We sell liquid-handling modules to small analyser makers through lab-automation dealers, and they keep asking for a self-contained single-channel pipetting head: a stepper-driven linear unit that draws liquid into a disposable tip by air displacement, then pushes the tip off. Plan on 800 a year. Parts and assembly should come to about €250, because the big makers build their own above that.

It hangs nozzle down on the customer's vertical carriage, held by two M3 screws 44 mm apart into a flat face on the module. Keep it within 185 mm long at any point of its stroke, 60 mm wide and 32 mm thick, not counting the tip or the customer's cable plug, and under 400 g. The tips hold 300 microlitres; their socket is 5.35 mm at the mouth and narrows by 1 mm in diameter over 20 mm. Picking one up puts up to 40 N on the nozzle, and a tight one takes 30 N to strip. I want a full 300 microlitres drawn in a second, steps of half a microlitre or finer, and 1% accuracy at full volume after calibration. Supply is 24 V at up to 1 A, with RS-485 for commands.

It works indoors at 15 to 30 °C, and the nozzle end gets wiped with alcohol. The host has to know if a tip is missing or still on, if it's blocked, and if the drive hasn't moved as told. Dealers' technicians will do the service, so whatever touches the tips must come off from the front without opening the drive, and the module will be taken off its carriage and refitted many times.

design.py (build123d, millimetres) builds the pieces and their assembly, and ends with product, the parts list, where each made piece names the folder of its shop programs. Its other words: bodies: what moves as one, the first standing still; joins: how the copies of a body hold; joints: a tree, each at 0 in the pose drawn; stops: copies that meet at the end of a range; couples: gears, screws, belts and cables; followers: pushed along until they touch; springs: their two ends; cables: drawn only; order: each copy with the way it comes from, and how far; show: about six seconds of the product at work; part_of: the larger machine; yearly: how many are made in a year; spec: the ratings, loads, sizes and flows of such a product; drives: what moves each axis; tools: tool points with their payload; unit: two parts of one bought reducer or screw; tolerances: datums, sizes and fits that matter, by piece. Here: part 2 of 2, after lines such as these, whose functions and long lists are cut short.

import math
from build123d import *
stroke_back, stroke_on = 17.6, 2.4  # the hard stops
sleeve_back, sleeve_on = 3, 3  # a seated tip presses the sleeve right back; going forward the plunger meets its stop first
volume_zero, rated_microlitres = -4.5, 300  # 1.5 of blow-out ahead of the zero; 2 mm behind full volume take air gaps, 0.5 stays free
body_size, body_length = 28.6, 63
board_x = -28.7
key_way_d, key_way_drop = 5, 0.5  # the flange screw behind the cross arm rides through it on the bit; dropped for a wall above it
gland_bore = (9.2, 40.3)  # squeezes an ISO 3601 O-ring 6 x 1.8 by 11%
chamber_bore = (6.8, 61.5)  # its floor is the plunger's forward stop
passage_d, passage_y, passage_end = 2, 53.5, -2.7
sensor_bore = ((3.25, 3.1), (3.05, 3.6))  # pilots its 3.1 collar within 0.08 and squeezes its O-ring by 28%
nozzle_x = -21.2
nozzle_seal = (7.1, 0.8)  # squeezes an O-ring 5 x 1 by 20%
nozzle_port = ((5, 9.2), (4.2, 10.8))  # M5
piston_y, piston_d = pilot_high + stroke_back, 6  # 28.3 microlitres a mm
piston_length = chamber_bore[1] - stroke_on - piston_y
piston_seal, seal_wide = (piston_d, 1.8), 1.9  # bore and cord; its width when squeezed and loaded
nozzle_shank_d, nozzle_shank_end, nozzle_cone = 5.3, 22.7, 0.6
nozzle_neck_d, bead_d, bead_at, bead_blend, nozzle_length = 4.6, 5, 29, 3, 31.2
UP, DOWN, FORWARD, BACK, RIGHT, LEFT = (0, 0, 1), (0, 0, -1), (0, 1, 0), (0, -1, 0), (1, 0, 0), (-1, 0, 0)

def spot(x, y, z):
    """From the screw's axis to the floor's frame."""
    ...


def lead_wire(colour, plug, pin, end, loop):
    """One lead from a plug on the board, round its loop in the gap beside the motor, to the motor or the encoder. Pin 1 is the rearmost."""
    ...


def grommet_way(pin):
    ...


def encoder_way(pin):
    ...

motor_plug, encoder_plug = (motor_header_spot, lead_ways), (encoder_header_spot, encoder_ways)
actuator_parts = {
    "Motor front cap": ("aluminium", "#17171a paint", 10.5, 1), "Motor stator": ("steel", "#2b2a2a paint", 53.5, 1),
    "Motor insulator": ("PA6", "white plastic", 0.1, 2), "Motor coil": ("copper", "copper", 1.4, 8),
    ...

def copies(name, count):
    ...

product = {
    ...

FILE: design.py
    # Supply rails, all on the controller board:
    #   24 V, 1 A from the host by the host connector, through a fuse and a series diode: stepper driver and step-down converter.
    #     There is no stop button on the module; the host's stop circuit cuts this rail.
    #   5 V, 0.5 A from the step-down converter: encoder, optical sensors' emitters and the 3.3 V regulator.
    #   3.3 V, 0.1 A from the regulator: controller, memory, buffer, RS-485 transceiver, and the sensors for pressure and temperature.
    # Motor: 0.42 A rms, 0.6 A peak, a phase from the DRV8825 by the front header; green and green-white are phase A, red and red-white phase B (28 AWG).
    #   The controller's DAC sets that current: full while it moves, a third at rest (0.5 W, which warms the pump body by 3 K).
    # Encoder: by the rear, five-way header to the controller's timer; pin 1 empty, orange 5 V, yellow B, blue A, brown ground.
    #   Its plug can't enter the motor's header; the motor's plug, put here by mistake, draws 1 mA through a pull-up at most.
    # Home switch, ejector sensor and pressure sensor are soldered to the board. There is no brake and no fan.
    "cables": [
        lead_wire("#1f7a48", motor_plug, 4, grommet_way(0), [
            (-20.1, -16.6, 8.9), (-23.9, -3.2, 5.5), (-26.2, 6.3, 9.1), (-26, 15.4, 8.1), (-25.3, 23.1, 9.1), (-24, 26.7, 4.7),
            (-22.4, 24.4, 1.4), (-21.6, 15, 1.3), (-22, -5, 1.6), (-22.8, -15, 0), (-21.2, -24.3, -1.4), (-18.8, -27.6, -1.5)]),
        lead_wire("#8fae96", motor_plug, 3, grommet_way(1), [
            (-19.3, -17.4, 8.4), (-24.5, -4.3, 5.7), (-25.2, 6.3, 9.6), (-25.8, 14.3, 5.4), (-25.3, 20.7, 6.9), (-23.8, 23.8, 3.3),
            (-22.7, 21.6, -0.3), (-22.4, 14, 0), (-21.4, -5, 0.5), (-21.6, -15, 0), (-20.6, -24, -0.5), (-18.8, -27.3, -0.5)]),
        lead_wire("#b0485a", motor_plug, 2, grommet_way(2), [
            (-19.8, -18.8, 10.1), (-21.6, -6.5, 8.8), (-23.4, 1.1, 6.7), (-24.6, 16, 6.7), (-24.3, 22.7, 7.6), (-22.7, 25.9, 4.6),
            (-21.1, 23.6, 0.2), (-20.5, 15, 0.1), (-20.2, -5, -0.4), (-20.4, -15, 0), (-20.4, -24.1, 0.6), (-18.7, -27.3, 0.6)]),
        lead_wire("#8e1a20", motor_plug, 1, grommet_way(3), [
            (-20.4, -20.6, 9.7), (-20.8, -6.6, 7.2), (-22.3, 1.1, 5.8), (-23.2, 12, 5.4), (-22.8, 18.7, 6), (-21.2, 21.4, 3.1),
            (-19.5, 19.2, -0.8), (-19.2, 12, -1.1), (-19.4, -5, -1.5), (-19.2, -15, 0), (-20.3, -24.1, 1.9), (-18.9, -27.1, 1.9)]),
        lead_wire("#8a6650", encoder_plug, 5, encoder_way(0), [
            (-20.6, -29, 10.2), (-19.3, -26.4, 12.4), (-21.4, -20.4, 12.3), (-22.5, -9.1, 11.7), (-23.6, 2.7, 10.6), (-24.3, 10.6, 10.2), (-22.5, 14.3, 6.5),
            (-19.6, 12.5, 3.5), (-17.4, 2, 3), (-17.4, -18, 3), (-20.8, -28, 3.3), (-21.4, -34.9, -0.5), (-19.7, -37.2, -1.4)]),
        lead_wire("#4a80b4", encoder_plug, 4, encoder_way(1), [
            (-20.6, -30, 9.5), (-19.2, -27.3, 9.5), (-20.2, -19.4, 11), (-20.4, -6.7, 10.3), (-21.4, 2.7, 11), (-23.3, 9.6, 13.2), (-22.4, 13.3, 12.5),
            (-19.8, 14.4, 11), (-16.9, 11.7, 9.1), (-16.2, 5, 6.8), (-16.4, -16, 4.2), (-19.6, -28, 4.2), (-21, -34.6, 0.6), (-19.7, -36.9, -0.3)]),
        lead_wire("#e4c438", encoder_plug, 3, encoder_way(2), [
            (-20.3, -31.1, 9.2), (-19.1, -28.8, 8.6), (-18.2, -22, 9.9), (-16.2, -11.5, 10.8), (-15, 0, 10.4), (-15.1, 8.9, 11.7), (-16.2, 14.1, 8.7),
            (-17.5, 13.6, 5.6), (-18.1, 8, 3.7), (-18, -6.8, 4.7), (-17.6, -19, 5.5), (-18.8, -29, 5.4), (-21, -34.4, 1.9), (-19.7, -36.8, 0.9)]),
        lead_wire("#e89030", encoder_plug, 2, encoder_way(3), [
            (-20.6, -32.6, 9.9), (-19.1, -30.1, 10.4), (-18.8, -22.9, 11.6), (-17.3, -10.5, 12.2), (-16.1, 2.3, 11.8), (-15.9, 9.2, 13.3), (-17.2, 13.9, 9.6),
            (-19.4, 12.7, 6.8), (-20.2, 5.1, 7), (-19.1, -6.2, 6.7), (-18.7, -16, 5), (-19.5, -28.5, 6.6), (-21, -34.5, 3), (-20, -36.6, 2.2)]),
    ],
    "order": [
        {"put": ["Pump body-1"]},
        {"put": copies("Thread insert", 2), "from": UP, "travel": 6},
        {"put": ["Front rod bush-1"], "from": BACK, "travel": 42},
        {"put": ["Rear rod bush-1"], "from": BACK, "travel": 10},
        {"put": ["Ejector spring-2"], "from": FORWARD, "travel": 12},
        {"put": ["Ejector rod-1"], "from": FORWARD, "travel": 22},
        {"put": ["Ejector spring-1"], "from": BACK, "travel": 15},
        {"put": ["Spring guide-1"], "from": BACK, "travel": 12},
        {"put": ["Piston O-ring-1"], "from": BACK, "travel": 42},  # with a film of silicone grease, as on the piston; a pick draws it out again
        {"put": ["Seal retainer-1"], "from": BACK, "travel": 40},
        {"put": ["Preload spring-1"], "from": BACK, "travel": 40},
        {"group": "piston", "steps": [{"put": ["Piston-1"]}, {"put": ["Slider-1"], "from": FORWARD, "travel": piston_length}]},
        {"group": "actuator", "steps": [
            {"put": [copy for name, part in actuator_parts.items() for copy in copies(name, part[3])]},
            {"put": ["@piston"], "from": FORWARD, "travel": 8},
            {"put": ["Plug-2"], "from": LEFT, "travel": 6}]},
        {"put": ["@actuator"], "from": BACK, "travel": 62},
        {"put": ["Flange screw-1", "Flange screw-3", "Flange screw-4"], "from": FORWARD, "travel": body_length + 5},
        {"put": ["Flange screw-2"], "path": [[0, 20, 0], [0, 0, -key_way_drop], [0, body_length - 10, 0]]},  # on the bit, through the cross arm
        {"put": ["Nozzle O-ring-1"], "from": FORWARD, "travel": 4},
        {"put": ["Nozzle-1"], "from": FORWARD, "travel": 10},
        {"put": ["Ejector sleeve-1"], "from": FORWARD, "travel": 32},  # the rod is turned into it by its flats, up to the collar
        {"group": "yoke", "steps": [{"put": ["Yoke-1"]}, {"put": ["Push rod-1"], "from": FORWARD, "travel": 8}]},
        {"put": ["@yoke"], "from": BACK, "travel": 120},
        {"put": ["Yoke screw, thread lock-1"], "from": RIGHT, "travel": 10},
        {"group": "board", "steps": [
            {"put": ["Controller board-1"]},
            # These are reflowed with the board's other parts, not in steps of their own
            {"put": ["Pressure sensor-1", "Home switch-1", "Ejector sensor-1", "Header-1", "Encoder header-1"], "from": RIGHT, "travel": 5},
            {"put": ["Host connector-1"], "from": LEFT, "travel": 5},
            {"put": ["Sensor O-ring-1"], "from": RIGHT, "travel": 4},
            # The leads reach the board where it lies in a nest beside the body, backed behind both headers: its free end takes no push once it is screwed on
            {"put": ["Plug-1", "Encoder plug-1"], "from": RIGHT, "travel": 6}]},
        {"put": ["@board"], "from": LEFT, "travel": 12},
        {"put": copies("Lock washer", 3), "from": LEFT, "travel": 4},
        {"put": copies("Board screw", 3), "from": LEFT, "travel": 8},
    ],
    "show": [
        {"move": {"plunger": volume_zero}, "seconds": 0.5},
        {"move": {"plunger": volume_zero - rated_microlitres / (math.pi * piston_d ** 2 / 4)}, "seconds": 1.4},
        {"move": {"plunger": volume_zero}, "seconds": 1.4},
        {"move": {"plunger": -sleeve_back}, "seconds": 0.3},
        {"move": {"plunger": 0}, "seconds": 1.5, "steady": True},
        {"move": {"plunger": stroke_on - 0.2}, "seconds": 0.4},
        {"move": {"plunger": 0}, "seconds": 0.5},
    ],
    "tolerances": {  # the faces that the O-rings and the tip seal on
        "Piston": {"general": "ISO 2768-mK", "features": [{"at": [piston_d / 2, 0, piston_length / 2], "size": "h6", "ra": 0.2}]},
        "Pump body": {"general": "ISO 2768-mK", "features": [
            {"at": [board_x + 2, passage_y, 0], "d": sensor_bore[0][0], "size": "H7", "ra": 0.8},
            {"at": [0, gland_bore[1] - seal_wide / 2, 0], "d": gland_bore[0], "size": "H8", "ra": 0.8},
            {"at": [nozzle_x + (nozzle_seal[0] + nozzle_port[0][0]) / 4, body_length - nozzle_seal[1], 0], "place": 0.05}]},
        # The neck's band and finish hold for the sealing bead too: one pass finishes both
        "Nozzle": {"general": "ISO 2768-mK", "features": [{"at": [nozzle_neck_d / 2, 0, (nozzle_shank_end + bead_at) / 2], "size": [-0.02, 0.02], "ra": 0.4}]},
    },
    "spec": {
        "grams": 330,
        "size": [147.2, 52.4, 28.6],
        "volts": 24, "watts": 6,
        "mates": [["Pump body-1", "NEMA 11"], ["Thread insert-1", "M3"], ["Thread insert-2", "M3"]],
        "flows": [{"of": "air", "bar": 0.34, "in": spot(0, chamber_bore[1] - 0.3, 0), "out": spot(nozzle_x, body_length + nozzle_length - 1, 0), "bore": 1}],
        "work": [{"drive": "plunger", "by": "motor", "out": "ejector", "travel": sleeve_back + stroke_on, "newtons": 30, "rated": 50}],  # stripping a tight tip
        "loads": [{"on": "Nozzle-1", "newtons": 40, "way": BACK, "at": spot(nozzle_x, body_length + nozzle_length, 0)},  # picking a tip up
                  {"joint": "ejector", "newtons": 30}],
    },
}
